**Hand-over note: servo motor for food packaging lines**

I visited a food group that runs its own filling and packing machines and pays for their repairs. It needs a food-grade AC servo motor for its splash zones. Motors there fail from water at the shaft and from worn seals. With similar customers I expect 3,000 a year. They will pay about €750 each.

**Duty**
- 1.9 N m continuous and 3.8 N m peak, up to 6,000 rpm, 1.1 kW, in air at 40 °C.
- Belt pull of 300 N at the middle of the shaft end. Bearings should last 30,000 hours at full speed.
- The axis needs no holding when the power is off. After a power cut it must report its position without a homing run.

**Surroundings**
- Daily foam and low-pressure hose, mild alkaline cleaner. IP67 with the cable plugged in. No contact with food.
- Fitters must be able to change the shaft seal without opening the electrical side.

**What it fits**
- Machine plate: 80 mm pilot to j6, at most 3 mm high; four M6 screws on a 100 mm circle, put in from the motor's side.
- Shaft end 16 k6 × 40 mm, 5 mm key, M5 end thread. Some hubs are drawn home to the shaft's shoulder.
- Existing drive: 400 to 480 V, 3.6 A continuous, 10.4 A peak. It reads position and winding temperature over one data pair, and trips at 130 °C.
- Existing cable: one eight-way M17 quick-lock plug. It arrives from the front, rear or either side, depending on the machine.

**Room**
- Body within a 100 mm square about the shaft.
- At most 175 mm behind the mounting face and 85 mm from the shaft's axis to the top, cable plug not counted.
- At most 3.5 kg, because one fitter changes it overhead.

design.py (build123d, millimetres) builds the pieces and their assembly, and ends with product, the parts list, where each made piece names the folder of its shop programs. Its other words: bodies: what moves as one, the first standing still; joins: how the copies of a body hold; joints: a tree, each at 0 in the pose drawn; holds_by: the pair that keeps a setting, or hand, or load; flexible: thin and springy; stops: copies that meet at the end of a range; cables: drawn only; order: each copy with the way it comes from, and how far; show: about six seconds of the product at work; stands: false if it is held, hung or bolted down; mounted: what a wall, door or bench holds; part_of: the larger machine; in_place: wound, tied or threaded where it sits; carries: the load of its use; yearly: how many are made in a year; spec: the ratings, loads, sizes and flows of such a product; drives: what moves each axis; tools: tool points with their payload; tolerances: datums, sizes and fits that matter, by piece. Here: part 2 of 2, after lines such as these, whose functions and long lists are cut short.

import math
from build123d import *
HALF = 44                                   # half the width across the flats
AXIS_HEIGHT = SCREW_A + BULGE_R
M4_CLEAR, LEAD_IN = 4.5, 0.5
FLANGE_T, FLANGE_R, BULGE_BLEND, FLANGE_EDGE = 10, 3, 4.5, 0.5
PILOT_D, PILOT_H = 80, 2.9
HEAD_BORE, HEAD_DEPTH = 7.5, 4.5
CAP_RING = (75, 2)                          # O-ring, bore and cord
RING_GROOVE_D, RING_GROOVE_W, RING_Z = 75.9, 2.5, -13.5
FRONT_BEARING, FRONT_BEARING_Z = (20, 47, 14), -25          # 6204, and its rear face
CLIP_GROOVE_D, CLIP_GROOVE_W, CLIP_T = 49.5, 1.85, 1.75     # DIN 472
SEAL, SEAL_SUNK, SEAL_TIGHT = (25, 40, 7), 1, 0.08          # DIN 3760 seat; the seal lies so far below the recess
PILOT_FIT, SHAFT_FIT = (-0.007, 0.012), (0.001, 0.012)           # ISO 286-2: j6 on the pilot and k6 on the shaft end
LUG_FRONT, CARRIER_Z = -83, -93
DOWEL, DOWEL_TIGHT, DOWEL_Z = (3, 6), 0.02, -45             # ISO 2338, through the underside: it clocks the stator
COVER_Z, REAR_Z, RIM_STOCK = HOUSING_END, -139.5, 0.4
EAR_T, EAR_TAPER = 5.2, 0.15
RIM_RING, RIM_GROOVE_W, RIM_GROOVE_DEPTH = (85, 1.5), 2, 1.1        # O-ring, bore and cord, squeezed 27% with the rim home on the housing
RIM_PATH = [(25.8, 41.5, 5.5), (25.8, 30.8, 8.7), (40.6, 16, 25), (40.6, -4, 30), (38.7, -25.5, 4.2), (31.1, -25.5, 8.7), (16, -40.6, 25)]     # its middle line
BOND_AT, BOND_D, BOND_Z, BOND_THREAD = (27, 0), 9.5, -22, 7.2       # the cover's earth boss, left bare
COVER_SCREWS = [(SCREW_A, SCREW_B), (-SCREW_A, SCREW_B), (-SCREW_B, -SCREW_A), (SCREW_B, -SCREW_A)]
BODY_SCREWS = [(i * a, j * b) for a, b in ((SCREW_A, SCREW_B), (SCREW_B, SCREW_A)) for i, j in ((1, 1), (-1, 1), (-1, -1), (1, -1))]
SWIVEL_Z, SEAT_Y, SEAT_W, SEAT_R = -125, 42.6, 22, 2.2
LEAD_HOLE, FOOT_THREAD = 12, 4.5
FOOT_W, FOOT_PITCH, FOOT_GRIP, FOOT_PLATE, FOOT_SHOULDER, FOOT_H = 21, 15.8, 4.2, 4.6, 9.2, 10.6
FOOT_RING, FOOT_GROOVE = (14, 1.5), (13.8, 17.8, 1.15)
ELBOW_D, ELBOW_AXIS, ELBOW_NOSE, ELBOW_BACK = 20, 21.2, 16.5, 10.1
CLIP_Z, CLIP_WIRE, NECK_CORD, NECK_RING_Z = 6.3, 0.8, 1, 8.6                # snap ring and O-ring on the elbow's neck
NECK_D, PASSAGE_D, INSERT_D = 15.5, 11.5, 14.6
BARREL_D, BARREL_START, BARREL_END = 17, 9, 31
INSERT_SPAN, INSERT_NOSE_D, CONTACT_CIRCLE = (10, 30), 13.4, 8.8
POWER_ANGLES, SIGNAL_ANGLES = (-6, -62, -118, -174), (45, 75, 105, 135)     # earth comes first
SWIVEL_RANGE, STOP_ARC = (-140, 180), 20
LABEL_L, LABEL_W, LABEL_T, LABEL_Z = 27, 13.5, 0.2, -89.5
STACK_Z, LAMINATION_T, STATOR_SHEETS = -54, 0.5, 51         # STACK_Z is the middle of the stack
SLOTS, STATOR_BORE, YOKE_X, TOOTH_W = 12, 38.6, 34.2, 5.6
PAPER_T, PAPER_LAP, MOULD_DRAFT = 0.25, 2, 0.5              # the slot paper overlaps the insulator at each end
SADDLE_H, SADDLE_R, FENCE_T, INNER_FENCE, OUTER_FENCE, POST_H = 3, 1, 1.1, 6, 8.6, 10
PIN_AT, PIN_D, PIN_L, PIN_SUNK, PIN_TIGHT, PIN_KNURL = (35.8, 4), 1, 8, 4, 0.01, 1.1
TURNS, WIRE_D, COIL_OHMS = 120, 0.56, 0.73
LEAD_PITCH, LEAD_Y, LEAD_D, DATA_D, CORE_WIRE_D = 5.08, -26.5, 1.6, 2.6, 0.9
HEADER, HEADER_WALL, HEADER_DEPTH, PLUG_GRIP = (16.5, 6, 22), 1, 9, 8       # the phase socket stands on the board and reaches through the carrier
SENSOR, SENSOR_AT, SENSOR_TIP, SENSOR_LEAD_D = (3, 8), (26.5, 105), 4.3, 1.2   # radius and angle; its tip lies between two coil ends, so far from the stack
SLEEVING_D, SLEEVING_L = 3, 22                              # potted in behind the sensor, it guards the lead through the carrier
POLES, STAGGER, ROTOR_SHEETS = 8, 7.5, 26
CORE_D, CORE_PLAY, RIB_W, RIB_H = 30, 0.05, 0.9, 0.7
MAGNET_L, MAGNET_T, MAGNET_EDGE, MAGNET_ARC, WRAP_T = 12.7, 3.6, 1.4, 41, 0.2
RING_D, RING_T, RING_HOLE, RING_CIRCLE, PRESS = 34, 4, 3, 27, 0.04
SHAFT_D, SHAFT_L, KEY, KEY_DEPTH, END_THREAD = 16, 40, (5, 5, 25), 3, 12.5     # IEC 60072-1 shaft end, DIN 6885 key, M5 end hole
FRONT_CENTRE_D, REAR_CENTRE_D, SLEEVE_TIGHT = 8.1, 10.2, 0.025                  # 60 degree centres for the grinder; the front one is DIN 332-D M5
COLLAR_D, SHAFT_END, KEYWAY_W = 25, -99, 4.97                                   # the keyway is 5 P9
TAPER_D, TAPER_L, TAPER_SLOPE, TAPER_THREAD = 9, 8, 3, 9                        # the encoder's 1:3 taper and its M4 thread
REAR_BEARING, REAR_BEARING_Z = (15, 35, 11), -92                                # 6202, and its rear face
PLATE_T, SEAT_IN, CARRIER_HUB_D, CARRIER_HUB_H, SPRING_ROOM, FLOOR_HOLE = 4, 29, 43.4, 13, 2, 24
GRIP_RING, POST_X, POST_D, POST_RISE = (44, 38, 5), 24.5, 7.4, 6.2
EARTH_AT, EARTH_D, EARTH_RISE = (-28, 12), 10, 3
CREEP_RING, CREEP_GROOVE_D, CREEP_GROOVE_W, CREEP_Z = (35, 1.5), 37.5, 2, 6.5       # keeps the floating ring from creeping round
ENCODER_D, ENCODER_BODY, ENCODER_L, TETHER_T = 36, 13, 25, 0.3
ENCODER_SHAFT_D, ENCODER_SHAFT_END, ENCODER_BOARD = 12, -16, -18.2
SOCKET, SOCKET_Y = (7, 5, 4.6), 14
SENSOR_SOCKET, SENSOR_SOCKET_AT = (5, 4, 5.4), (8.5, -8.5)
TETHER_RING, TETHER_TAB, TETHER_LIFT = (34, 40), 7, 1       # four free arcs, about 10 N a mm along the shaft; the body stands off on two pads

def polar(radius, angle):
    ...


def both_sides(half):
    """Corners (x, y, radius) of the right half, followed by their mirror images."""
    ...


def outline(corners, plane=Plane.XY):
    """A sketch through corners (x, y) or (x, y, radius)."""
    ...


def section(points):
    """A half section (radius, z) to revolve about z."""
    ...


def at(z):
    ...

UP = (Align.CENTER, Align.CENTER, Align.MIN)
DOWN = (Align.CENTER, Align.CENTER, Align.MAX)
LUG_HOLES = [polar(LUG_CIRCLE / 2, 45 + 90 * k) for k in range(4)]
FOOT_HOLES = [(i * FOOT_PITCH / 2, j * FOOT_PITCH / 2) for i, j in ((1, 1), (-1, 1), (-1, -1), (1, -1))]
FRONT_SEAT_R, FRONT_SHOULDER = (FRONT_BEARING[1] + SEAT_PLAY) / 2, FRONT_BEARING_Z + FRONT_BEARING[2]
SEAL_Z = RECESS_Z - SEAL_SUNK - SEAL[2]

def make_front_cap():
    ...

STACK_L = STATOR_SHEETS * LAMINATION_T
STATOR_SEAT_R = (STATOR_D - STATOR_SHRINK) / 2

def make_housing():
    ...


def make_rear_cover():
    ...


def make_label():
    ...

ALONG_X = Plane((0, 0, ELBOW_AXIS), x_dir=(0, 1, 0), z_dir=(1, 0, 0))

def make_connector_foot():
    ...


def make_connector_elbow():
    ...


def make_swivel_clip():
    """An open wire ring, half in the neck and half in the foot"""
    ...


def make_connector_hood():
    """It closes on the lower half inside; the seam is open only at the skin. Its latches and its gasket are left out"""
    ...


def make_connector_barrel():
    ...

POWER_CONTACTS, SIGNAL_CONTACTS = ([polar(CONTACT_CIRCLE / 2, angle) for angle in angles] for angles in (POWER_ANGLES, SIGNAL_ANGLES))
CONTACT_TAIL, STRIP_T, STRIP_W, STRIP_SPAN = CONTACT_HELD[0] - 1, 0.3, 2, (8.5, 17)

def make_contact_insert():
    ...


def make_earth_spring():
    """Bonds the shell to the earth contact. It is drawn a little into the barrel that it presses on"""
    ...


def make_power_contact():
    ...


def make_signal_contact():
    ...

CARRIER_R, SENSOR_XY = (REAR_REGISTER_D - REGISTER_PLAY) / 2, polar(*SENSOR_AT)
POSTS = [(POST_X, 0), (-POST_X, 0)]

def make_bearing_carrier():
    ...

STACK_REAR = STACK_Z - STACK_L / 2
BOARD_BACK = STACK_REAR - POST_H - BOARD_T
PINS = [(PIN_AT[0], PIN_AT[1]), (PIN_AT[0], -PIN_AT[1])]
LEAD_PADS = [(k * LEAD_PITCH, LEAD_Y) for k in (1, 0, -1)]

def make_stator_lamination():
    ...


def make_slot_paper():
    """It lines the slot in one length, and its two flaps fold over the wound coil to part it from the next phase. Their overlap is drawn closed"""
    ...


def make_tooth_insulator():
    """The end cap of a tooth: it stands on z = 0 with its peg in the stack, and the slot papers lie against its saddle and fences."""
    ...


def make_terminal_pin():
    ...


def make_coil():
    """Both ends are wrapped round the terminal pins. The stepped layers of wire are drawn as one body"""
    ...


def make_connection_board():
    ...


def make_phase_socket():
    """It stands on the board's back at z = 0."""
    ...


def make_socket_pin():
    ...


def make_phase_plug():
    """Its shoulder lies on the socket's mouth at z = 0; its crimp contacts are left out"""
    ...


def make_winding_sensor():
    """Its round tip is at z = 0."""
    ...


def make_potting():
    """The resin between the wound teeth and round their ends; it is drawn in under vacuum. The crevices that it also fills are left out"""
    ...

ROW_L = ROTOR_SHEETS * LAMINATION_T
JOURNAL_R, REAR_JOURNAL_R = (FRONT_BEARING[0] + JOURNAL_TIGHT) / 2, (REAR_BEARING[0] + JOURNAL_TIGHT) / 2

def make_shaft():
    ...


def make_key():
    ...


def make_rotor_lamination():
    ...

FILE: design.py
def make_magnet():
    inner = CORE_D / 2 + 0.03
    with BuildPart() as magnet:
        with BuildSketch():
            with BuildLine():
                for edge, crown in ((inner, inner), (CORE_D / 2 + MAGNET_EDGE, CORE_D / 2 + MAGNET_T)):
                    ThreePointArc(polar(edge, MAGNET_ARC / 2), (crown, 0), polar(edge, -MAGNET_ARC / 2))
                for side in (1, -1):
                    Line(polar(inner, side * MAGNET_ARC / 2), polar(CORE_D / 2 + MAGNET_EDGE, side * MAGNET_ARC / 2))
            make_face()
        extrude(amount=MAGNET_L / 2, both=True)
    return magnet.part


def make_rotor_wrap():
    """Wound taut over one row of magnets, so it runs straight from crown to crown."""
    x, y = polar(CORE_D / 2 + MAGNET_EDGE, MAGNET_ARC / 2)
    sag = CORE_D / 2 + MAGNET_T - x
    crown = (sag ** 2 + y ** 2) / (2 * sag)
    flat = (CORE_D / 2 + MAGNET_T - crown) * math.cos(math.pi / POLES) + crown
    with BuildPart() as wrap:
        for grown, mode in ((WRAP_T, Mode.ADD), (0.02, Mode.SUBTRACT)):
            corners = [(*polar((flat + grown) / math.cos(math.pi / POLES), 360 / POLES * k), crown + grown) for k in range(POLES)]
            extrude(outline(corners), MAGNET_L / 2, both=True, mode=mode)
    return wrap.part


RING_BORE_R, RING_EDGE = JOURNAL_R - PRESS / 2, 0.3
RING_HOLES = [polar(RING_CIRCLE / 2, 360 / POLES * k) for k in range(POLES)]


def make_balance_ring():
    with BuildPart() as ring:
        Cylinder(RING_D / 2, RING_T, align=UP)
        Hole(RING_BORE_R)
        chamfer(ring.edges().filter_by(GeomType.CIRCLE), RING_EDGE)
        with Locations(*RING_HOLES):                                                    # take the balancing putty
            Hole(RING_HOLE / 2)
    return ring.part


SLEEVE_L, SLEEVE_BORE_R, SLEEVE_NOSE = -FRONT_SHOULDER, JOURNAL_R - SLEEVE_TIGHT / 2, (0.4, 1)


def make_wear_sleeve():
    r = SEAL[0] / 2
    with BuildPart() as sleeve:
        revolve(section([(SLEEVE_BORE_R, SLEEVE_L), (r - SLEEVE_NOSE[0], SLEEVE_L), (r, SLEEVE_L - SLEEVE_NOSE[1]), (r, 0), (SLEEVE_BORE_R + LEAD_IN, 0), (SLEEVE_BORE_R, LEAD_IN)]))
    return sleeve.part


# ---------------------------------------------------------------- encoder, a bought unit
ENCODER_Z = CARRIER_Z - PLATE_T - POST_RISE
ENCODER_FACE, SOCKET_Z = -TETHER_T - TETHER_LIFT, ENCODER_BOARD - SOCKET[2] / 2
BODY_HOLES, BODY_THREAD = [polar(13, 90), polar(13, 270)], 7
PLUG = (5, 3, 4.5)      # width, height, and how far it stands out of the socket
SENSOR_PLUG, SENSOR_PLUG_IN = (3.6, 2.6, 7.5), 4
SENSOR_PLUG_Z = ENCODER_BOARD - SENSOR_SOCKET[2] + SENSOR_PLUG_IN


def make_encoder_tether():
    """A flat ring, held at top and bottom by the encoder and at the sides by the posts."""
    inner, outer = (d / 2 for d in TETHER_RING)
    with BuildPart() as tether:
        with BuildSketch():
            Circle(outer)
            RectangleRounded(2 * POST_X + 9, TETHER_TAB + 4, 2)
            Circle(inner, mode=Mode.SUBTRACT)
            with PolarLocations(inner - 3, 2, 90):
                RectangleRounded(9, TETHER_TAB, 1)
            for middle in (0, 180):
                SlotArc(Edge.make_circle(POST_X, start_angle=middle - 5, end_angle=middle + 5), 3.2, mode=Mode.SUBTRACT)
            with Locations(*BODY_HOLES):
                Circle(1.35, mode=Mode.SUBTRACT)
        extrude(amount=-TETHER_T)
    return tether.part


def make_encoder_body():
    with BuildPart() as body:
        revolve(section([(ENCODER_SHAFT_D / 2 + 0.04, ENCODER_FACE), (ENCODER_D / 2 - 0.5, ENCODER_FACE), (ENCODER_D / 2, ENCODER_FACE - 0.5), (ENCODER_D / 2, -ENCODER_BODY),
                         (ENCODER_D / 2 - 1, -ENCODER_BODY), (ENCODER_D / 2 - 1, ENCODER_BOARD + 1.2), (ENCODER_D / 2 - 2.2, ENCODER_BOARD + 1.2),
                         (ENCODER_D / 2 - 2.2, -ENCODER_BODY), (ENCODER_SHAFT_D / 2 + 0.04, -ENCODER_BODY)]))
        with Locations(*[(x, y, ENCODER_FACE) for x, y in BODY_HOLES]):
            Cylinder(TETHER_TAB / 2, TETHER_LIFT, align=UP)
        with Locations(*BODY_HOLES):                                                    # M2.5
            Cylinder(1.25, BODY_THREAD, align=DOWN, mode=Mode.SUBTRACT)
    return body.part


def make_encoder_shaft():
    """Taper, hollow shaft and code disc."""
    r, mouth = ENCODER_SHAFT_D / 2, SHAFT_END - ENCODER_Z
    taper = lambda depth: ((TAPER_D - depth / TAPER_SLOPE) / 2, mouth + depth)
    disc = -ENCODER_BODY - 0.1
    with BuildPart() as shaft:
        revolve(section([(2.15, mouth + TAPER_L - 0.5), taper(TAPER_L - 0.5), taper(-1.5), (r + 1.5, mouth - 1.5), (r + 1.5, ENCODER_FACE + 0.1), (r, ENCODER_FACE + 0.1), (r, disc),
                         (r + 2, disc), (r + 2, disc - 0.7), (ENCODER_D / 2 - 3, disc - 0.7), (ENCODER_D / 2 - 3, disc - 1.7), (r, disc - 1.7), (r, ENCODER_SHAFT_END), (2.15, ENCODER_SHAFT_END)]))
    return shaft.part


def make_encoder_board():
    with BuildPart() as board:
        with Locations((0, 0, ENCODER_BOARD)):
            Cylinder(ENCODER_D / 2 - 1.1, 1.2, align=UP)
            Hole(5)
            with PolarLocations(10.5, 3, 180, 270):                                     # its chips
                Box(6, 6, 1.2, align=DOWN)
        with Locations((0, SOCKET_Y, SOCKET_Z)):
            Box(*SOCKET)
            with Locations((0, 1, 0)):
                Box(PLUG[0], SOCKET[1], PLUG[1], mode=Mode.SUBTRACT)
            with Locations((1, 1, -PLUG[1] / 2)):                                       # the slot for the plug's key
                Box(1.1, SOCKET[1], 1, mode=Mode.SUBTRACT)
        with Locations((*SENSOR_SOCKET_AT, ENCODER_BOARD)):                             # the input for the winding sensor
            Box(*SENSOR_SOCKET, align=DOWN)
        with Locations((*SENSOR_SOCKET_AT, SENSOR_PLUG_Z)):
            Box(*SENSOR_PLUG, align=DOWN, mode=Mode.SUBTRACT)
            with Locations((0.6, SENSOR_PLUG[1] / 2, 0)):
                Box(0.9, 2, SENSOR_PLUG[2], align=DOWN, mode=Mode.SUBTRACT)
    return board.part


def make_encoder_cap():
    r = ENCODER_D / 2
    with BuildPart() as cap:
        revolve(section([(r - 1, -ENCODER_BODY), (r, -ENCODER_BODY), (r, -ENCODER_L, 1), (4.5, -ENCODER_L), (4.5, 1 - ENCODER_L), (r - 1, 1 - ENCODER_L)]))
        with Locations((0, r, SOCKET_Z)):
            Box(SOCKET[0] + 0.4, 6, SOCKET[2] + 0.4, mode=Mode.SUBTRACT)
        with Locations((*SENSOR_SOCKET_AT, -ENCODER_L)):
            Box(*SENSOR_SOCKET[:2], 3, mode=Mode.SUBTRACT)
    return cap.part


def make_encoder_plug():
    depth = SOCKET[1] - 1
    with BuildPart() as plug:
        with Locations((0, (PLUG[2] - depth) / 2, 0)):
            Box(PLUG[0] + 0.04, PLUG[2] + depth, PLUG[1] + 0.04)
            with Locations((1, 0, -PLUG[1] / 2)):
                Box(1, PLUG[2] + depth, 0.9)
    return plug.part


def make_sensor_plug():
    width, depth, length = SENSOR_PLUG
    with BuildPart() as plug:
        Box(width + 0.04, depth + 0.04, length, align=DOWN)
        with Locations((0.6, depth / 2, 0)):
            Box(0.8, 1, length, align=DOWN)
    return plug.part


# ---------------------------------------------------------------- standard parts
def socket_screw(d, length):
    """ISO 4762."""
    head, key = {2.5: (4.5, 2), 3: (5.5, 2.5), 4: (7, 3)}[d]
    with BuildPart() as screw:
        revolve(section([(0, -length), (0.38 * d, -length), (d / 2, 0.12 * d - length), (d / 2, 0), (head / 2, 0), (head / 2, 0.9 * d), (0.45 * head, d), (0, d)]))
        with BuildSketch(at(d)):
            RegularPolygon(key / 2, 6, major_radius=False)
        extrude(amount=-0.55 * d, mode=Mode.SUBTRACT)
    return screw.part


def bearing_ring(size, outer):
    """One ring of a sealed deep-groove bearing; the outer one includes balls and seals."""
    bore, outside, width = size
    parting = (bore + 0.32 * (outside - bore)) / 2
    with BuildPart() as ring:
        if outer:
            lip = outside / 2 - 0.11 * (outside - bore)
            half = [(parting + 0.05, 0.3), (lip, 0.3), (lip, 0), (outside / 2 - 0.5, 0), (outside / 2, 0.5)]
        else:
            half = [(bore / 2, 0.5), (bore / 2 + 0.5, 0), (parting, 0)]
        revolve(section(half + [(r, width - z) for r, z in reversed(half)]))
    return ring.part


def o_ring(bore, cord):
    with BuildPart() as ring:
        Torus((bore + cord) / 2, cord / 2)
    return ring.part


def make_cover_o_ring():
    """A round O-ring, as it lies in the rim's groove."""
    path = outline(both_sides(RIM_PATH)).wires()[0]
    with BuildPart() as ring:
        with BuildSketch(Plane(path @ 0, z_dir=path % 0)):
            Circle(RIM_RING[1] / 2)
        sweep(path=path)
    return ring.part


def make_stator_dowel():
    """ISO 2338."""
    with BuildPart() as dowel:
        Cylinder(DOWEL[0] / 2, DOWEL[1], align=UP)
        chamfer(dowel.edges().filter_by(GeomType.CIRCLE), 0.3)
    return dowel.part


def make_retaining_ring():
    r = CLIP_GROOVE_D / 2
    with BuildPart() as ring:
        with BuildSketch():
            Circle(r)
            with Locations((0, 1)):
                Circle(r - 3.4, mode=Mode.SUBTRACT)
            with Locations(polar(r - 3.4, 72), polar(r - 3.4, 108)):
                Circle(3)
                Circle(1.25, mode=Mode.SUBTRACT)
            with Locations((0, r)):
                Rectangle(8, 12, mode=Mode.SUBTRACT)
        extrude(amount=-CLIP_T)
    return ring.part


SPRING_T, SPRING_BITE, SPRING_GAP = 0.5, 0.2, 2


def make_wave_spring():
    """One open turn of flat wire with three waves, drawn a little into the ring and the floor that it presses apart."""
    swing = (SPRING_ROOM + 2 * SPRING_BITE - SPRING_T) / 2
    rims = [Edge.make_spline([(*polar(r, a), swing * (1 + math.cos(math.radians(3 * a))) - SPRING_BITE) for a in range(0, 360, 15)], periodic=True) for r in (REAR_BEARING[1] / 2 - 3, REAR_BEARING[1] / 2 - 0.3)]
    with BuildPart() as spring:
        add(Solid.extrude(Face.make_surface_from_curves(*rims), (0, 0, SPRING_T)))
        with Locations((-REAR_BEARING[1] / 2, 0, 0)):
            Box(REAR_BEARING[1] / 2, SPRING_GAP, 2 * SPRING_ROOM, mode=Mode.SUBTRACT)
    return spring.part


SEAL_CASE_IN, SEAL_CLAMP_R, SEAL_SHEET = 16, 19, (0.6, 1.4)     # the case clamps the lip's flange between these two levels


def make_seal_case():
    case, width, (under, over) = (SEAL[1] + SEAL_TIGHT) / 2, SEAL[2], SEAL_SHEET
    with BuildPart() as ring:
        revolve(section([(case - LEAD_IN, 0), (case, LEAD_IN), (case, width), (SEAL_CASE_IN + 1.5, width), (SEAL_CASE_IN, over),
                         (SEAL_CLAMP_R, over), (SEAL_CLAMP_R, under), (SEAL_CASE_IN, under), (SEAL_CASE_IN, 0)]))
    return ring.part


def make_shaft_seal():
    """The thin lip slants outward, and is drawn a little into the sleeve that it presses on."""
    lip, (under, over) = SEAL[0] / 2 - SPRING_BITE, SEAL_SHEET
    with BuildPart() as seal:
        revolve(section([(SEAL_CLAMP_R, under), (SEAL_CLAMP_R, over), (lip + 1.8, over), (lip + 0.7, 2.7), (lip + 0.7, 4), (lip, 4), (lip, 2.4), (lip + 1.5, under)]))
    return seal.part


BUSH_Y, BUSH_L, BUSH_BORE, BUSH_TIGHT = 35.5, 7, 9.5, 0.4
LOOP_R, LOOP_Z, LOOP_PITCH, TIE_ANGLE, TIE_W = 27, -117, 1.7, -20, 2.5      # the phase leads run side by side round the encoder


def make_lead_bush():
    r, bore = (LEAD_HOLE + BUSH_TIGHT) / 2, BUSH_BORE / 2
    with BuildPart() as bush:
        revolve(section([(bore, -1.2, 0.5), (r + 1.2, -1.2), (r + 1.2, 0), (r, 0), (r, BUSH_L - 1), (r - 0.5, BUSH_L), (bore, BUSH_L, 0.4)]))
    return bush.part


def make_lead_sleeving():
    with BuildPart() as sleeving:
        Cylinder(SLEEVING_D / 2, SLEEVING_L, align=DOWN)
        Hole(SENSOR_LEAD_D / 2 + 0.4)
    return sleeving.part


def make_cable_tie():
    with BuildPart() as tie:
        with BuildSketch():
            SlotCenterToCenter(2 * LOOP_PITCH, LEAD_D + 1.6)
            with Locations((0, LEAD_D + 0.6)):
                Rectangle(4, 2.6)
            SlotCenterToCenter(2 * LOOP_PITCH, LEAD_D, mode=Mode.SUBTRACT)
        extrude(amount=TIE_W / 2, both=True)
    return tie.part


TERMINAL_T, TERMINAL_REACH, TERMINAL_H, TERMINAL_TURN, WASHER_T = 0.8, 6.5, 9, 60, 0.5
BOND_REACH, BARREL_RISE, BOND_TURNS = 10.5, 1.7, (100, -100)


def make_earth_terminal():
    with BuildPart() as terminal:
        with BuildSketch():
            Circle(4)
            SlotCenterPoint((TERMINAL_REACH / 2, 0), (TERMINAL_REACH, 0), 3.4)
            Circle(2.15, mode=Mode.SUBTRACT)
        extrude(amount=-TERMINAL_T)
        with Locations((TERMINAL_REACH, 0, 0)):
            Cylinder(1.6, TERMINAL_H, align=DOWN)
        with Locations((TERMINAL_REACH, 0, -TERMINAL_H)):
            Cylinder(LEAD_D / 2 + 0.05, 5, align=UP, mode=Mode.SUBTRACT)
    return terminal.part


def make_bond_terminal():
    """A straight ring terminal: its barrel lies on the tongue."""
    with BuildPart() as terminal:
        with BuildSketch():
            Circle(4)
            SlotCenterPoint((TERMINAL_REACH / 2, 0), (TERMINAL_REACH, 0), 3.4)
            Circle(2.15, mode=Mode.SUBTRACT)
        extrude(amount=TERMINAL_T)
        with BuildSketch(Plane.YZ.offset(TERMINAL_REACH - 1)):
            with Locations((0, BARREL_RISE)):
                Circle(BARREL_RISE - 0.05)
                Circle(LEAD_D / 2 + 0.05, mode=Mode.SUBTRACT)
        extrude(amount=BOND_REACH - TERMINAL_REACH + 1)
    return terminal.part


def make_lock_washer():
    """DIN 6797 A, with its teeth pressed flat."""
    with BuildPart() as washer:
        with BuildSketch():
            Circle(4)
            Circle(2.15, mode=Mode.SUBTRACT)
            with PolarLocations(4, 8):
                Rectangle(2, 1.1, mode=Mode.SUBTRACT)
        extrude(amount=-WASHER_T)
    return washer.part


# ---------------------------------------------------------------- assembly
MOTOR = Location(Plane((0, 0, AXIS_HEIGHT), x_dir=(0, 1, 0), z_dir=(1, 0, 0)))
SEAT = Pos(SWIVEL_Z, 0, AXIS_HEIGHT + SEAT_Y)
OVER = Rot(180, 0, 0)
SEGMENTS = [MOTOR * Pos(0, 0, STACK_Z) * Rot(0, 0, 360 / SLOTS * k) for k in range(SLOTS)]
SOCKET_DOWN = MOTOR * Pos(0, 0, ENCODER_Z) * Rot(0, 0, 180)
ROWS = [MOTOR * Pos(0, 0, STACK_Z), MOTOR * Pos(0, 0, STACK_Z) * Rot(0, 180, 0)]


def on_axis(z):
    return MOTOR * Pos(0, 0, z)


def in_barrel(x):
    return SEAT * Location(ALONG_X.offset(x))


def on_bond_boss(height):
    return MOTOR * Pos(*BOND_AT, COVER_Z + BOND_Z + height)


if __name__ == "__main__":
    stator_lamination, insulator, pin, coil = make_stator_lamination(), make_tooth_insulator(), make_terminal_pin(), make_coil()
    rotor_lamination, magnet, balance_ring, label = make_rotor_lamination(), make_magnet(), make_balance_ring(), make_label()
    long_screw, short_screw, tether_screw, foot_screw = socket_screw(4, 16), socket_screw(4, 12), socket_screw(3, 6), socket_screw(2.5, 8)
    power_contact, signal_contact, wrap, paper = make_power_contact(), make_signal_contact(), make_rotor_wrap(), make_slot_paper()
    earth_screw, lock_washer, bond_terminal, socket_pin = socket_screw(4, 8), make_lock_washer(), make_bond_terminal(), make_socket_pin()
    earth = MOTOR * Pos(*EARTH_AT, CARRIER_Z - PLATE_T - EARTH_RISE)
    assembly = Compound(children=[
        on_axis(-FLANGE_T) * make_housing(),  # Housing-1
        on_axis(0) * make_front_cap(),  # Front cap-1
        on_axis(COVER_Z) * make_rear_cover(),  # Rear cover-1
        on_axis(CARRIER_Z) * make_bearing_carrier(),  # Bearing carrier-1
        on_axis(COVER_Z - RIM_GROOVE_DEPTH / 2) * make_cover_o_ring(),  # Cover O-ring-1
        on_axis(RING_Z) * o_ring(*CAP_RING),  # Cap O-ring-1
        on_axis(SEAL_Z) * make_shaft_seal(),  # Shaft seal-1
        on_axis(SEAL_Z) * make_seal_case(),  # Seal case-1
        *[MOTOR * Pos(x, y, -HEAD_DEPTH) * long_screw for x, y in BODY_SCREWS],  # Cap screw
        *[MOTOR * Pos(x, y, COVER_Z - EAR_T) * OVER * long_screw for x, y in COVER_SCREWS],  # Cover screw
        *[MOTOR * Pos(x, y, CARRIER_Z - PLATE_T) * OVER * short_screw for x, y in LUG_HOLES],  # Carrier screw
        *[s * Pos(0, 0, k * LAMINATION_T - STACK_L / 2) * stator_lamination for s in SEGMENTS for k in range(STATOR_SHEETS)],  # Stator lamination
        MOTOR * Pos(0, -HALF, DOWEL_Z) * Rot(-90, 0, 0) * make_stator_dowel(),  # Stator dowel-1
        *[s * side * paper for s in SEGMENTS for side in (Location(), OVER)],  # Slot paper
        *[s * end * Pos(0, 0, STACK_L / 2) * insulator for s in SEGMENTS for end in (Location(), OVER)],  # Tooth insulator
        *[s * OVER * Pos(x, y, STACK_L / 2 + OUTER_FENCE - PIN_SUNK) * pin for s in SEGMENTS for x, y in PINS],  # Terminal pin
        *[s * coil for s in SEGMENTS],  # Coil
        on_axis(STACK_REAR - POST_H) * Rot(0, 180, 0) * make_connection_board(),  # Connection board-1
        MOTOR * Pos(0, LEAD_Y, BOARD_BACK) * make_phase_socket(),  # Phase socket-1
        *[MOTOR * Pos(x, y, BOARD_BACK) * socket_pin for x, y in LEAD_PADS],  # Socket pin
        MOTOR * Pos(0, LEAD_Y, BOARD_BACK - HEADER[2]) * make_phase_plug(),  # Phase plug-1
        MOTOR * Pos(*SENSOR_XY, STACK_REAR - SENSOR_TIP) * make_winding_sensor(),  # Winding sensor-1
        MOTOR * Pos(*SENSOR_XY, STACK_REAR - SENSOR_TIP - SENSOR[1]) * make_lead_sleeving(),  # Lead sleeving-1
        on_axis(STACK_Z) * make_potting(),  # Potting-1
        on_axis(0) * make_shaft(),  # Shaft-1
        MOTOR * Location(Plane((0, SHAFT_D / 2 - KEY_DEPTH, SHAFT_L), x_dir=(0, 0, 1), z_dir=(0, 1, 0))) * make_key(),  # Key-1
        on_axis(FRONT_SHOULDER) * make_wear_sleeve(),  # Wear sleeve-1
        *[row * Pos(0, 0, k * LAMINATION_T) * rotor_lamination for row in ROWS for k in range(ROTOR_SHEETS)],  # Rotor lamination
        *[row * Rot(0, 0, STAGGER / 2 + 360 / POLES * k) * Pos(0, 0, ROW_L / 2) * magnet for row in ROWS for k in range(POLES)],  # Magnet
        *[row * Pos(0, 0, ROW_L) * balance_ring for row in ROWS],  # Balance ring
        *[row * Rot(0, 0, STAGGER / 2) * Pos(0, 0, ROW_L / 2) * wrap for row in ROWS],  # Rotor wrap
        on_axis(FRONT_BEARING_Z) * bearing_ring(FRONT_BEARING, False),  # Front bearing inner-1
        on_axis(FRONT_BEARING_Z) * bearing_ring(FRONT_BEARING, True),  # Front bearing outer-1
        on_axis(FRONT_BEARING_Z) * make_retaining_ring(),  # Retaining ring-1
        on_axis(REAR_BEARING_Z) * bearing_ring(REAR_BEARING, False),  # Rear bearing inner-1
        on_axis(REAR_BEARING_Z) * bearing_ring(REAR_BEARING, True),  # Rear bearing outer-1
        on_axis(REAR_BEARING_Z - SPRING_ROOM) * make_wave_spring(),  # Wave spring-1
        on_axis(CARRIER_Z + CREEP_Z) * o_ring(*CREEP_RING),  # Creep O-ring-1
        on_axis(ENCODER_Z) * make_encoder_body(),  # Encoder body-1
        on_axis(ENCODER_Z) * make_encoder_shaft(),  # Encoder shaft-1
        on_axis(ENCODER_Z) * make_encoder_tether(),  # Encoder tether-1
        *[MOTOR * Pos(x, y, ENCODER_Z) * socket_screw(2.5, 5) for x, y in BODY_HOLES],  # Encoder body screw
        SOCKET_DOWN * make_encoder_board(),  # Encoder board-1
        SOCKET_DOWN * make_encoder_cap(),  # Encoder cap-1
        SOCKET_DOWN * Pos(0, SOCKET_Y + SOCKET[1] / 2, SOCKET_Z) * make_encoder_plug(),  # Encoder plug-1
        SOCKET_DOWN * Pos(*SENSOR_SOCKET_AT, SENSOR_PLUG_Z) * make_sensor_plug(),  # Sensor plug-1
        on_axis(ENCODER_Z + ENCODER_SHAFT_END) * OVER * socket_screw(4, 35),  # Encoder screw-1
        *[MOTOR * Pos(x, y, ENCODER_Z - TETHER_T) * OVER * tether_screw for x, y in POSTS],  # Tether screw
        earth * Rot(0, 0, TERMINAL_TURN) * make_earth_terminal(),  # Earth terminal-1
        earth * Pos(0, 0, -TERMINAL_T) * lock_washer,  # Lock washer-1
        earth * Pos(0, 0, -TERMINAL_T - WASHER_T) * OVER * earth_screw,  # Earth screw-1
        *[on_bond_boss(k * TERMINAL_T) * Rot(0, 0, turn) * bond_terminal for k, turn in enumerate(BOND_TURNS)],  # Bond terminal
        on_bond_boss(2 * TERMINAL_T + WASHER_T) * lock_washer,  # Lock washer-2
        on_bond_boss(2 * TERMINAL_T + WASHER_T) * earth_screw,  # Earth screw-2
        SEAT * Pos(0, 0, BUSH_Y - SEAT_Y) * make_lead_bush(),  # Lead bush-1
        MOTOR * Rot(0, 0, TIE_ANGLE) * Location(Plane((LOOP_R, 0, LOOP_Z), x_dir=(0, 0, 1), z_dir=(0, 1, 0))) * make_cable_tie(),  # Cable tie-1
        SEAT * make_connector_foot(),  # Connector foot-1
        SEAT * make_connector_elbow(),  # Connector elbow-1
        SEAT * Pos(0, 0, CLIP_Z) * make_swivel_clip(),  # Swivel clip-1
        SEAT * Pos(0, 0, NECK_RING_Z) * o_ring(NECK_D - 1.8 * NECK_CORD, NECK_CORD),  # Swivel O-ring-1
        SEAT * make_connector_hood(),  # Connector hood-1
        in_barrel(BARREL_START) * make_connector_barrel(),  # Connector barrel-1
        in_barrel(0) * make_contact_insert(),  # Contact insert-1
        in_barrel(0) * make_earth_spring(),  # Earth spring-1
        *[in_barrel(0) * Pos(x, y) * signal_contact for x, y in SIGNAL_CONTACTS],  # Signal contact
        *[in_barrel(0) * Pos(x, y) * power_contact for x, y in POWER_CONTACTS],  # Power contact
        SEAT * Pos(0, 0, FOOT_GROOVE[2] / 2) * o_ring(*FOOT_RING),  # Foot O-ring-1
        *[SEAT * Pos(x, y, FOOT_GRIP) * foot_screw for x, y in FOOT_HOLES],  # Foot screw
        Pos(LABEL_Z, -HALF, AXIS_HEIGHT) * Rot(90, 0, 0) * label,  # Warning label-1
        Pos(LABEL_Z, HALF, AXIS_HEIGHT) * Rot(-90, 0, 0) * label,  # Rating label-1
    ])


def copies(piece, count, first=1):
    return [f"{piece}-{first + k}" for k in range(count)]


def point(x, y, z):
    """From the motor's frame to the product's."""
    return [z, x, AXIS_HEIGHT + y]


def in_connector(x, y, z):
    return [SWIVEL_Z + x, y, AXIS_HEIGHT + SEAT_Y + z]


def bonded(sheets):
    return [[a, b, "glue"] for a, b in zip(sheets, sheets[1:])]


def put(what, way, travel):
    return {"put": what if isinstance(what, list) else [what], "from": way, "travel": travel}


def thread(d, pitch, start, end):
    return {"male": False, "d": d, "pitch": pitch, "from": list(start), "to": list(end)}


def up_the_swivel(x, y):
    """A lead's way through the bush and the connector's foot at x, y; it slides freely there."""
    return [["frame", in_connector(x, y, BUSH_Y - SEAT_Y - 2), UPWARD], ["connector", in_connector(x, y, FOOT_H - 1), UPWARD]]


def in_hood(x, across, up):
    return ["connector", in_connector(x, across, ELBOW_AXIS + up), FRONT]


def to_contact(contact):
    return [in_hood(INSERT_SPAN[0], *contact), in_hood(CONTACT_TAIL, *contact)]


def round_encoder(way, *places):
    """A lead's way round the encoder through places (angle, z) or (angle, z, radius); way is 1 with rising angles, else -1."""
    return [["frame", point(*polar(radius[0] if radius else LOOP_R, angle), z), [0, *polar(1, angle + 90 * way)]] for angle, z, *radius in places]


def along_axis(place, way, *levels):
    return [["frame", point(*place, z), way] for z in levels]


def from_bond_terminal(k):
    z = COVER_Z + BOND_Z + k * TERMINAL_T + BARREL_RISE
    return [["frame", point(*[a + b for a, b in zip(BOND_AT, polar(reach, BOND_TURNS[k]))], z), [0, *polar(1, BOND_TURNS[k])]] for reach in (TERMINAL_REACH, BOND_REACH)]


PHASE_WAYS, EARTH_WAY, DATA_WAY = [(0.1, 2.4), (1.5, 0.6), (2.9, -1.2)], (-1.7, 2.6), (-1.6, -1.7)      # places in the bush
PLUG_Z, DATA_Z, BOND_LOOP_Z = BOARD_BACK - HEADER[2], ENCODER_Z + SOCKET_Z, -129
SENSOR_END, SENSOR_INPUT, SENSOR_PASS = STACK_REAR - SENSOR_TIP - SENSOR[1], [-v for v in SENSOR_SOCKET_AT], polar(ENCODER_D / 2 + 2, 112)
SENSOR_PLUG_END, SENSOR_TURN = ENCODER_Z + SENSOR_PLUG_Z - SENSOR_PLUG[2], [(a + b) / 2 for a, b in zip(SENSOR_PASS, SENSOR_INPUT)]
DATA_START, DATA_BEND, JACKET_END = -SOCKET_Y - SOCKET[1] / 2 - PLUG[2], 8, (5, 0, 3.6)
FRONT, REAR, UPWARD, DOWNWARD = [1, 0, 0], [-1, 0, 0], [0, 0, 1], [0, 0, -1]
STACKS = [copies("Stator lamination", STATOR_SHEETS, 1 + k * STATOR_SHEETS) for k in range(SLOTS)]
FRONT_ROW, REAR_ROW = (copies("Rotor lamination", ROTOR_SHEETS, 1 + k * ROTOR_SHEETS) for k in range(2))
CORE = FRONT_ROW[::-1] + REAR_ROW

MAGNETS = copies("Magnet", 2 * POLES)
ENCODER_PARTS = ["Encoder body-1", "Encoder shaft-1", "Encoder tether-1", "Encoder board-1", "Encoder cap-1"]
ELBOW_PARTS = ["Connector elbow-1", "Swivel clip-1", "Swivel O-ring-1"]
CONTACT_PARTS = [*copies("Signal contact", 4), *copies("Power contact", 4)]
HOOD_PARTS = ["Connector hood-1", "Connector barrel-1", "Contact insert-1", "Earth spring-1"]
ENCODER = "multi-turn absolute encoder 36 mm, 18 bit, two-wire, 7 to 12 V 0.15 A, taper shaft, input for a PT1000"
CONNECTOR = "swivelling angled hybrid connector M17, 630 V 14 A, IP66 and IP67 when mated, with friction swivel; kit of foot, snap-in elbow, latching hood with its gasket, and crimp contacts"
FRONT_BALLS, REAR_BALLS = (f"deep-groove ball bearing {size}-2RZ C3, non-contact seals, polyurea grease for 150 C" for size in (6204, 6202))
LIP_SEAL = "PTFE lip shaft seal 25 x 40 x 7 in a stainless steel case, food grade"
PHASE_HEADER = "keyed three-pole raised board header, 5.08 pitch, 630 V 12 A"
WHITE, EARTH_COLOUR = "#f1eee2 paint", "#7fb52c plastic"
EARTH_END = [a + b for a, b in zip(EARTH_AT, polar(TERMINAL_REACH, TERMINAL_TURN))]
TERMINAL_MOUTH = CARRIER_Z - PLATE_T - EARTH_RISE - TERMINAL_H

product = {
    "name": "Food-grade AC servo motor",
    "yearly": 3000,
    "part_of": "food packaging machine",
    "stands": False,
    "mounted": ["Front cap-1"],
    "pieces": {
        "Housing": {"folder": "housing", "material": "aluminium 6063-T6", "finish": WHITE},
        "Front cap": {"folder": "front_cap", "material": "aluminium 6061-T6", "finish": WHITE},
        "Rear cover": {"folder": "rear_cover", "material": "aluminium A380", "finish": WHITE},
        "Bearing carrier": {"folder": "bearing_carrier", "material": "aluminium A380", "finish": "aluminium"},
        "Stator lamination": {"folder": "stator_lamination", "material": "electrical steel M400-50A", "finish": "steel"},
        "Tooth insulator": {"folder": "tooth_insulator", "material": "PPS-GF40", "finish": "black plastic"},
        "Connection board": {"folder": "connection_board", "material": "FR4", "finish": "green plastic"},
        "Shaft": {"folder": "shaft", "material": "stainless steel 303", "finish": "stainless steel"},
        "Wear sleeve": {"folder": "wear_sleeve", "material": "stainless steel 420", "finish": "stainless steel"},
        "Rotor lamination": {"folder": "rotor_lamination", "material": "electrical steel M400-50A", "finish": "steel"},
        "Balance ring": {"folder": "balance_ring", "material": "aluminium 6061-T6", "finish": "aluminium"},
        "Warning label": {"folder": "label", "material": "PET", "finish": "#e0c428 plastic"},
        "Rating label": {"folder": "label", "material": "PET", "finish": "#d8d8d4 plastic"},
        "Coil": {"bought": f"enamelled copper winding wire {WIRE_D}, class H, {TURNS} turns", "material": "copper", "finish": "copper", "grams": 23},
        "Slot paper": {"bought": f"aramid insulating paper {PAPER_T}, class H, folded from the roll", "material": "aramid paper", "finish": "#e6dcc0 plastic", "grams": 0.25, "flexible": True},
        "Winding sensor": {"bought": "PT1000 winding temperature sensor in a ceramic sleeve 3 x 8, reinforced insulation, class H", "material": "ceramic", "finish": "white plastic", "grams": 0.2},
        "Phase socket": {"bought": PHASE_HEADER, "material": "PA6-GF30 V0", "finish": "white plastic", "grams": 2.3},
        "Socket pin": {"bought": PHASE_HEADER, "material": "brass C260", "finish": "tin", "grams": 0.14},
        "Phase plug": {"bought": "keyed three-pole crimp plug, 5.08 pitch, 630 V 12 A", "material": "PA6-GF30 V0", "finish": "white plastic", "grams": 2},
        "Stator dowel": {"bought": "ISO2338 3x6", "material": "stainless steel 304", "finish": WHITE},
        "Terminal pin": {"bought": "knurled terminal pin 1 x 8, tinned brass", "material": "brass C260", "finish": "tin", "grams": 0.06},
        "Potting": {"bought": "two-part epoxy potting resin, filled to 1 W/mK, class H", "material": "epoxy", "finish": "grey plastic", "grams": 90},
        "Magnet": {"bought": "NdFeB N48SH arc magnet 11.5 x 3.6 x 12.7", "material": "NdFeB", "finish": "nickel", "grams": 3.2},
        "Rotor wrap": {"bought": "aramid fibre band 0.2, wetted with epoxy", "material": "aramid fabric", "finish": "#c8b060 plastic", "grams": 0.4, "flexible": True},
        "Key": {"bought": "parallel key DIN 6885 AB 5 x 5 x 25, stainless", "material": "stainless steel 316", "finish": "stainless steel", "grams": 4.8},
        "Front bearing inner": {"bought": FRONT_BALLS, "material": "bearing steel 100Cr6", "finish": "steel"},
        "Front bearing outer": {"bought": FRONT_BALLS, "material": "bearing steel 100Cr6", "finish": "steel"},
        "Rear bearing inner": {"bought": REAR_BALLS, "material": "bearing steel 100Cr6", "finish": "steel"},
        "Rear bearing outer": {"bought": REAR_BALLS, "material": "bearing steel 100Cr6", "finish": "steel"},
        "Retaining ring": {"bought": "retaining ring DIN 472 47 x 1.75", "material": "spring steel", "finish": "blackened steel", "grams": 6, "flexible": True},
        "Wave spring": {"bought": "wave spring washer 34.4 x 29 x 0.5, one open turn of flat wire, free height 3.8, 97 N at 2", "material": "spring steel", "finish": "blackened steel", "grams": 1.1, "flexible": True},
        "Shaft seal": {"bought": LIP_SEAL, "material": "PTFE", "finish": "black plastic", "grams": 1.3, "flexible": True},
        "Seal case": {"bought": LIP_SEAL, "material": "stainless steel 316", "finish": "stainless steel", "grams": 20},
        "Cap O-ring": {"bought": "ORING 75x2", "material": "rubber FKM"},
        "Cover O-ring": {"bought": f"O-ring {RIM_RING[0]} x {RIM_RING[1]}, 70 Shore A", "material": "rubber FKM", "finish": "black rubber", "grams": 0.9},
        "Creep O-ring": {"bought": "ORING 35x1.5", "material": "rubber FKM"},
        "Foot O-ring": {"bought": "ORING 14x1.5", "material": "rubber FKM"},
        "Cap screw": {"bought": "ISO4762 M4x16", "material": "stainless steel 304", "finish": "stainless steel"},
        "Cover screw": {"bought": "ISO4762 M4x16", "material": "stainless steel 304", "finish": WHITE},
        "Foot screw": {"bought": "ISO4762 M2.5x8", "material": "stainless steel 304", "finish": WHITE},
        "Carrier screw": {"bought": "ISO4762 M4x12"},
        "Encoder screw": {"bought": "ISO4762 M4x35"},
        "Encoder body screw": {"bought": "ISO4762 M2.5x5"},
        "Tether screw": {"bought": "ISO4762 M3x6"},
        "Earth screw": {"bought": "ISO4762 M4x8"},
        "Earth terminal": {"bought": "angled crimp ring terminal M4, 0.75 mm2", "material": "copper", "finish": "tin", "grams": 1},
        "Bond terminal": {"bought": "crimp ring terminal M4, 0.75 mm2", "material": "copper", "finish": "tin", "grams": 0.7},
        "Lock washer": {"bought": "toothed lock washer DIN 6797 A 4.3", "material": "spring steel", "finish": "zinc steel", "grams": 0.15},
        "Lead sleeving": {"bought": "varnished glass sleeving 2 x 3, class H", "material": "glass fabric", "finish": "#e6dcc0 plastic", "grams": 0.15},
        "Lead bush": {"bought": "silicone cable grommet for a 12 hole, bore 9.5", "material": "silicone", "finish": "black rubber", "grams": 0.5},
        "Cable tie": {"bought": "cable tie 2.5, heat stabilised", "material": "PA6", "finish": "white plastic", "grams": 0.2, "flexible": True},
        "Encoder body": {"bought": ENCODER, "material": "aluminium", "finish": "aluminium", "grams": 70,
                         "threads": [thread(2.5, 0.45, (x, y, -TETHER_T), (x, y, -BODY_THREAD)) for x, y in BODY_HOLES]},
        "Encoder shaft": {"bought": ENCODER, "material": "stainless steel 303", "finish": "stainless steel", "grams": 24},
        "Encoder tether": {"bought": ENCODER, "material": "stainless spring steel 301", "finish": "stainless steel", "grams": 1.4},
        "Encoder board": {"bought": ENCODER, "material": "FR4", "finish": "green plastic", "grams": 6},
        "Encoder cap": {"bought": ENCODER, "material": "PA6-GF30", "finish": "dark grey plastic", "grams": 4},
        "Encoder plug": {"bought": "keyed two-pole crimp plug, 2 mm pitch, with screen tag", "material": "PA6", "finish": "white plastic", "grams": 0.2},
        "Sensor plug": {"bought": "keyed two-pole crimp plug, 1.25 mm pitch", "material": "PA6", "finish": "white plastic", "grams": 0.1},
        "Connector foot": {"bought": CONNECTOR, "material": "zinc", "finish": WHITE, "grams": 14},
        "Connector elbow": {"bought": CONNECTOR, "material": "zinc", "finish": WHITE, "grams": 18},
        "Swivel clip": {"bought": CONNECTOR, "material": "stainless spring steel 301", "finish": "stainless steel", "grams": 0.2, "flexible": True},
        "Swivel O-ring": {"bought": CONNECTOR, "material": "rubber FKM", "finish": "black rubber", "grams": 0.1},
        "Earth spring": {"bought": CONNECTOR, "material": "phosphor bronze", "finish": "tin", "grams": 0.05, "flexible": True},
        "Connector hood": {"bought": CONNECTOR, "material": "zinc", "finish": WHITE, "grams": 15},
        "Connector barrel": {"bought": CONNECTOR, "material": "brass C360", "finish": "nickel", "grams": 12},
        "Contact insert": {"bought": CONNECTOR, "material": "PA6-GF30 V0", "finish": "black plastic", "grams": 3.4},
        "Power contact": {"bought": CONNECTOR, "material": "brass C360", "finish": "gold", "grams": 0.22},
        "Signal contact": {"bought": CONNECTOR, "material": "brass C360", "finish": "gold", "grams": 0.1},
    },
    # The shrunk and pressed bores lie evenly about their drawn sizes, so that they stay tight in the cold and at full heat.
    "tolerances": {
        "Housing": {"features": [{"at": [STATOR_SEAT_R, 0, STACK_Z + FLANGE_T], "size": "JS7"}]},
        "Balance ring": {"features": [{"at": [RING_BORE_R, 0, RING_T / 2], "size": "JS7"}]},
        "Wear sleeve": {"features": [{"at": [SLEEVE_BORE_R, 0, SLEEVE_L / 2], "size": "JS6"}]},
        "Front cap": {"features": [{"at": [PILOT_D / 2, 0, PILOT_H / 2], "size": list(PILOT_FIT)}]},
        "Shaft": {"features": [{"at": [SHAFT_D / 2, 0, SHAFT_L / 2], "size": list(SHAFT_FIT)}]},
    },
    "bodies": {
        "frame": ["Housing-1"],
        "rotor": ["Shaft-1", "Key-1", "Wear sleeve-1", *CORE, *MAGNETS, "Balance ring-1", "Balance ring-2", "Rotor wrap-1", "Rotor wrap-2",
                  "Front bearing inner-1", "Rear bearing inner-1", "Encoder shaft-1", "Encoder screw-1"],
        "connector": [*ELBOW_PARTS, *HOOD_PARTS, *CONTACT_PARTS],
    },
    # Every screw but the two earth screws goes in with medium-strength thread locker, which is not listed as a join
    "joins": [
        *[join for stack in STACKS for join in bonded(stack)],
        *[[stack[end], "Potting-1", "glue"] for stack in STACKS for end in (0, -1)],
        [STACKS[0][STATOR_SHEETS // 2], "Housing-1", "press"],
        ["Stator dowel-1", "Housing-1", "press"],                                           # sealed with retaining compound, and painted over
        *[[f"Coil-{k // 2 + 1}", f"Slot paper-{k + 1}", "tie"] for k in range(2 * SLOTS)],
        *[[pin, "Connection board-1", "solder"] for pin in copies("Socket pin", 3)],
        *[[f"Coil-{k // 2 + 1}", f"Tooth insulator-{k + 1}", "tie"] for k in range(2 * SLOTS)],
        *[[f"Terminal pin-{k + 1}", f"Tooth insulator-{k // 2 * 2 + 2}", "press"] for k in range(2 * SLOTS)],
        *[[f"Terminal pin-{k + 1}", other, "solder"] for k in range(2 * SLOTS) for other in (f"Coil-{k // 2 + 1}", "Connection board-1")],
        *[["Potting-1", other, "glue"] for other in ("Housing-1", "Connection board-1", "Phase socket-1", "Winding sensor-1", "Lead sleeving-1")],
        *bonded(CORE),
        *[[sheet, "Shaft-1", "glue"] for sheet in CORE],
        *[[magnet, (FRONT_ROW, REAR_ROW)[k // POLES][ROTOR_SHEETS // 2 - 1], "glue"] for k, magnet in enumerate(MAGNETS)],
        *[[f"Rotor wrap-{k // POLES + 1}", magnet, "glue"] for k, magnet in enumerate(MAGNETS)],
        *[[piece, "Shaft-1", "press"] for piece in ("Balance ring-1", "Balance ring-2", "Wear sleeve-1", "Key-1", "Front bearing inner-1", "Rear bearing inner-1")],
        ["Front bearing outer-1", "Front cap-1", "glue"],                                   # retaining compound, between shoulder and ring
        ["Retaining ring-1", "Front cap-1", "snap"],
        ["Seal case-1", "Front cap-1", "press"],
        ["Creep O-ring-1", "Rear bearing outer-1", "press"],                                # it only grips against turning, and the ring floats along its seat
        ["Encoder cap-1", "Encoder body-1", "press"],                                       # cap and board come fitted by the encoder's maker
        ["Encoder board-1", "Encoder body-1", "glue"],
        ["Encoder plug-1", "Encoder board-1", "press"],                                     # the three plugs latch in their sockets
        ["Sensor plug-1", "Encoder board-1", "press"],
        ["Phase plug-1", "Phase socket-1", "press"],
        ["Lead bush-1", "Rear cover-1", "press"],
        ["Warning label-1", "Housing-1", "glue"],
        ["Rating label-1", "Housing-1", "glue"],
    ],
    "joints": [
        {"name": "shaft", "type": "hinge", "on": "frame", "moves": "rotor", "at": point(0, 0, 0), "axis": FRONT},
        {"name": "swivel", "type": "hinge", "on": "frame", "moves": "connector", "at": in_connector(0, 0, FOOT_H), "axis": UPWARD,
         "range": list(SWIVEL_RANGE), "holds_by": ["Connector foot-1", "Connector elbow-1"]},
    ],
    "stops": [{"joint": "swivel", "at": end, "between": ["Connector elbow-1", "Connector foot-1"]} for end in SWIVEL_RANGE],
    # Direct drive. Hot, the winding gives 1.9 N m at 3.5 A and 3.8 N m at 8 A; at 6000 rpm and 1.9 N m it takes 340 V of the drive's 400 to 480.
    # It then loses 75 W in the copper and about 55 W in iron, seal and bearings: on the rating plate in air of 40 C the housing reaches 96 C and the winding 120 C.
    "drives": [{"joint": "shaft", "by": ["Coil-1", "Magnet-1"], "rated": 1.9, "peak": 3.8, "speed": 36000, "brake": False}],
    "tools": [{"on": "Shaft-1", "at": point(0, 0, SHAFT_L / 2), "payload_kg": 30}],        # a belt's pull across the shaft end, not a weight
    # Rails, both from the servo drive in its cabinet, which also holds the fuses, the motor's overload trip and the stop circuit (safe torque-off):
    #   three phases, 480 V, 3.6 A continuous and 10.4 A peak: power contacts 2 to 4, three leads (AWG 20, PTFE, 600 V), keyed plug, socket, board, four coils a phase, star point;
    #   encoder, 7 to 12 V, 0.15 A, with its data on the same pair: signal contacts 2 and 3, a twisted and screened pair (AWG 26) in a 600 V jacket, keyed plug, encoder board.
    #   The screen ends on the shell's earth spring and on the plug's tag. Signal contacts 1 and 4 are for a brake, and free here.
    # Winding sensor: a sleeved pair and a keyed plug to the encoder, which reports the temperature; the drive trips at 130 C.
    # Earth: power contact 1, which the earth spring bonds to the shell; a green and yellow lead to the cover's bare boss, and a second from there to the bare carrier,
    #   each boss with its own screw and lock washer. The connector's foot stands on the cover's bare seat.
    # The harness belongs to the cover, and is long enough to be plugged in with the cover held 50 mm off.
    "cables": [
        *[{"d": LEAD_D, "finish": colour, "through": [*along_axis(pad, REAR, PLUG_Z - 1, PLUG_Z - PLUG_GRIP),
                                                      *round_encoder(1, (8 * k - 70, lane), (TIE_ANGLE, lane), (20, lane), (62, lane - 4.5)), *up_the_swivel(*way), *to_contact(contact)]}
          for k, (pad, lane, way, contact, colour) in enumerate(zip(LEAD_PADS[::-1], [LOOP_Z + n * LOOP_PITCH for n in (-1, 0, 1)], PHASE_WAYS, POWER_CONTACTS[1:],
                                                                    ("brown plastic", "black plastic", "blue plastic")))],
        {"d": LEAD_D, "finish": EARTH_COLOUR, "through": [*from_bond_terminal(0), *round_encoder(1, (62, SWIVEL_Z + EARTH_WAY[0])), *up_the_swivel(*EARTH_WAY), *to_contact(POWER_CONTACTS[0])]},
        {"d": LEAD_D, "finish": EARTH_COLOUR, "through": [*from_bond_terminal(1), *round_encoder(-1, (-65, BOND_LOOP_Z), (-105, BOND_LOOP_Z), (-145, BOND_LOOP_Z), (180, BOND_LOOP_Z, 31.5)),
                                                          *along_axis(EARTH_END, FRONT, TERMINAL_MOUTH - 5, TERMINAL_MOUTH + 4)]},
        {"d": DATA_D, "finish": "grey plastic", "through": [["frame", point(0, DATA_START, DATA_Z), DOWNWARD], ["frame", point(-DATA_BEND, DATA_START - DATA_BEND, DATA_Z), [0, -1, 0]],
                                                            *round_encoder(-1, (-150, DATA_Z, 28.5), (165, DATA_Z), (122, SWIVEL_Z + DATA_WAY[0])), *up_the_swivel(*DATA_WAY),
                                                            ["connector", in_connector(JACKET_END[0] - DATA_BEND, -1, ELBOW_AXIS + JACKET_END[2] - DATA_BEND), UPWARD], in_hood(*JACKET_END)]},
        *[{"d": CORE_WIRE_D, "finish": colour, "through": [in_hood(*JACKET_END), *to_contact(contact)]} for contact, colour in zip(SIGNAL_CONTACTS[1:3], ("light blue plastic", "white plastic"))],
        {"d": 0.5, "finish": "tin", "through": [in_hood(*JACKET_END), in_hood(STRIP_SPAN[0] + 1, *polar(INSERT_D / 2 - 0.5, POWER_ANGLES[0]))]},
        {"d": SENSOR_LEAD_D, "finish": "red plastic", "through": [*along_axis(SENSOR_XY, REAR, SENSOR_END, SENSOR_END - SLEEVING_L), *along_axis(SENSOR_PASS, REAR, DATA_Z + 5, SENSOR_PLUG_END),
                                                                  *along_axis(SENSOR_TURN, DOWNWARD, SENSOR_PLUG_END - 4.8), *along_axis(SENSOR_INPUT, FRONT, SENSOR_PLUG_END)]},
    ],
    "order": [
        *[{"group": f"segment {k + 1}", "steps": [
            {"put": stack[:1]}, *[put(sheet, FRONT, 5) for sheet in stack[1:]], put(copies("Slot paper", 2, 2 * k + 1), FRONT, 35),
            put(f"Tooth insulator-{2 * k + 1}", FRONT, 20), put(f"Tooth insulator-{2 * k + 2}", REAR, 20), put(copies("Terminal pin", 2, 2 * k + 1), REAR, 10),
            {"put": [f"Coil-{k + 1}"], "in_place": "wound"}]} for k, stack in enumerate(STACKS)],
        {"group": "stator", "steps": [{"put": ["@segment 1"]}, *[put(f"@segment {k + 1}", FRONT, 50) for k in range(1, SLOTS)], put("Connection board-1", REAR, 10),
                                      put(["Phase socket-1", *copies("Socket pin", 3)], REAR, 10), put("Winding sensor-1", REAR, 15), put("Lead sleeving-1", REAR, 10)]},
        {"group": "rotor", "steps": [
            {"put": ["Shaft-1"]}, put("Balance ring-1", REAR, 70), *[put(sheet, REAR, 65) for sheet in CORE],
            *[put(magnet, list((ROWS[k // POLES] * Rot(0, 0, STAGGER / 2 + 360 / POLES * k)).x_axis.direction), 10) for k, magnet in enumerate(MAGNETS)],
            put("Balance ring-2", REAR, 40), {"put": ["Rotor wrap-1", "Rotor wrap-2"], "in_place": "wound"},
            # Sleeve and inner rings are pressed onto the bare rotor, with the shaft's other end on the anvil, so that no force passes through the balls.
            put(["Front bearing outer-1", "Front bearing inner-1"], FRONT, 70), put("Wear sleeve-1", FRONT, 55), put(["Rear bearing outer-1", "Rear bearing inner-1"], REAR, 22)]},
        # The front bearing slides into its seat; the retaining ring follows over the rotor, its lugs lifted clear of the wrap.
        {"group": "front end", "steps": [
            {"put": ["Front cap-1"]}, put("Cap O-ring-1", REAR, 20), put("@rotor", REAR, 75), {"put": ["Retaining ring-1"], "path": [[-7, 0, 0], [0, 0, 1], [-70, 0, 0]]}]},
        {"group": "carrier", "steps": [{"put": ["Bearing carrier-1"]}, put("Wave spring-1", FRONT, 20), put("Creep O-ring-1", FRONT, 10)]},
        {"group": "encoder", "steps": [{"put": ENCODER_PARTS}, put(copies("Encoder body screw", 2), FRONT, 20)]},
        # The harness is drawn out through the open elbow, its contacts are clipped into the insert, and the hood latches on as the leads are drawn back.
        {"group": "hood", "steps": [{"put": HOOD_PARTS}, put(CONTACT_PARTS, REAR, 15)]},
        {"group": "cover", "steps": [
            {"put": ["Rear cover-1"]}, put("Lead bush-1", DOWNWARD, 12), put("Foot O-ring-1", UPWARD, 10), put("Connector foot-1", UPWARD, 15), put(copies("Foot screw", 4), UPWARD, 15),
            put(ELBOW_PARTS, UPWARD, 15), put("@hood", UPWARD, 25),
            put("Bond terminal-1", FRONT, 30), put("Bond terminal-2", FRONT, 30), put("Lock washer-2", FRONT, 30), put("Earth screw-2", FRONT, 35), put("Cover O-ring-1", FRONT, 10)]},
        {"put": ["Housing-1"]},
        put("Stator dowel-1", DOWNWARD, 10),
        put("@stator", FRONT, 95),
        {"put": ["Potting-1"], "in_place": "poured"},
        put("@carrier", REAR, 30),
        put(copies("Carrier screw", 4), REAR, 25),
        put("@front end", FRONT, 95),
        put(copies("Cap screw", 8), FRONT, 25),
        put("@encoder", REAR, 25),
        put("Encoder screw-1", REAR, 50),
        put(copies("Tether screw", 2), REAR, 35),
        put("Sensor plug-1", REAR, 10),
        # The harness's three ends go on with the cover held beside the motor.
        put("Earth terminal-1", REAR, 35),
        put("Lock washer-1", REAR, 35),
        put("Earth screw-1", REAR, 40),
        put("Phase plug-1", REAR, 15),
        put("Encoder plug-1", DOWNWARD, 8),
        {"put": ["Cable tie-1"], "in_place": "tied"},
        put("@cover", REAR, 35),
        put(copies("Cover screw", 4), REAR, 50),
        put(["Shaft seal-1", "Seal case-1"], FRONT, 50),
        put("Key-1", UPWARD, 10),
        put("Warning label-1", [0, -1, 0], 5),
        put("Rating label-1", [0, 1, 0], 5),
    ],
    "show": [{"move": {"swivel": 180}, "seconds": 1}, {"move": {"shaft": 720}, "seconds": 1.5}, {"move": {"shaft": 540}, "seconds": 0.8},
             {"move": {"shaft": 1800}, "seconds": 1.7}, {"move": {"swivel": 0}, "seconds": 1}],
    "carries": [{"on": ["Shaft-1"], "newtons": 300}],
    "spec": {"grams": 3000, "size": [180, 90.4, 120], "volts": 480, "watts": 1100, "ip": 67, "mates": [["Front cap-1", "PCD 100"]],
             "loads": [{"on": "Shaft-1", "newtons": 300, "way": [0, 0, -1], "at": point(0, 0, SHAFT_L / 2)}, {"joint": "shaft", "newton_metres": 3.8}]},
}
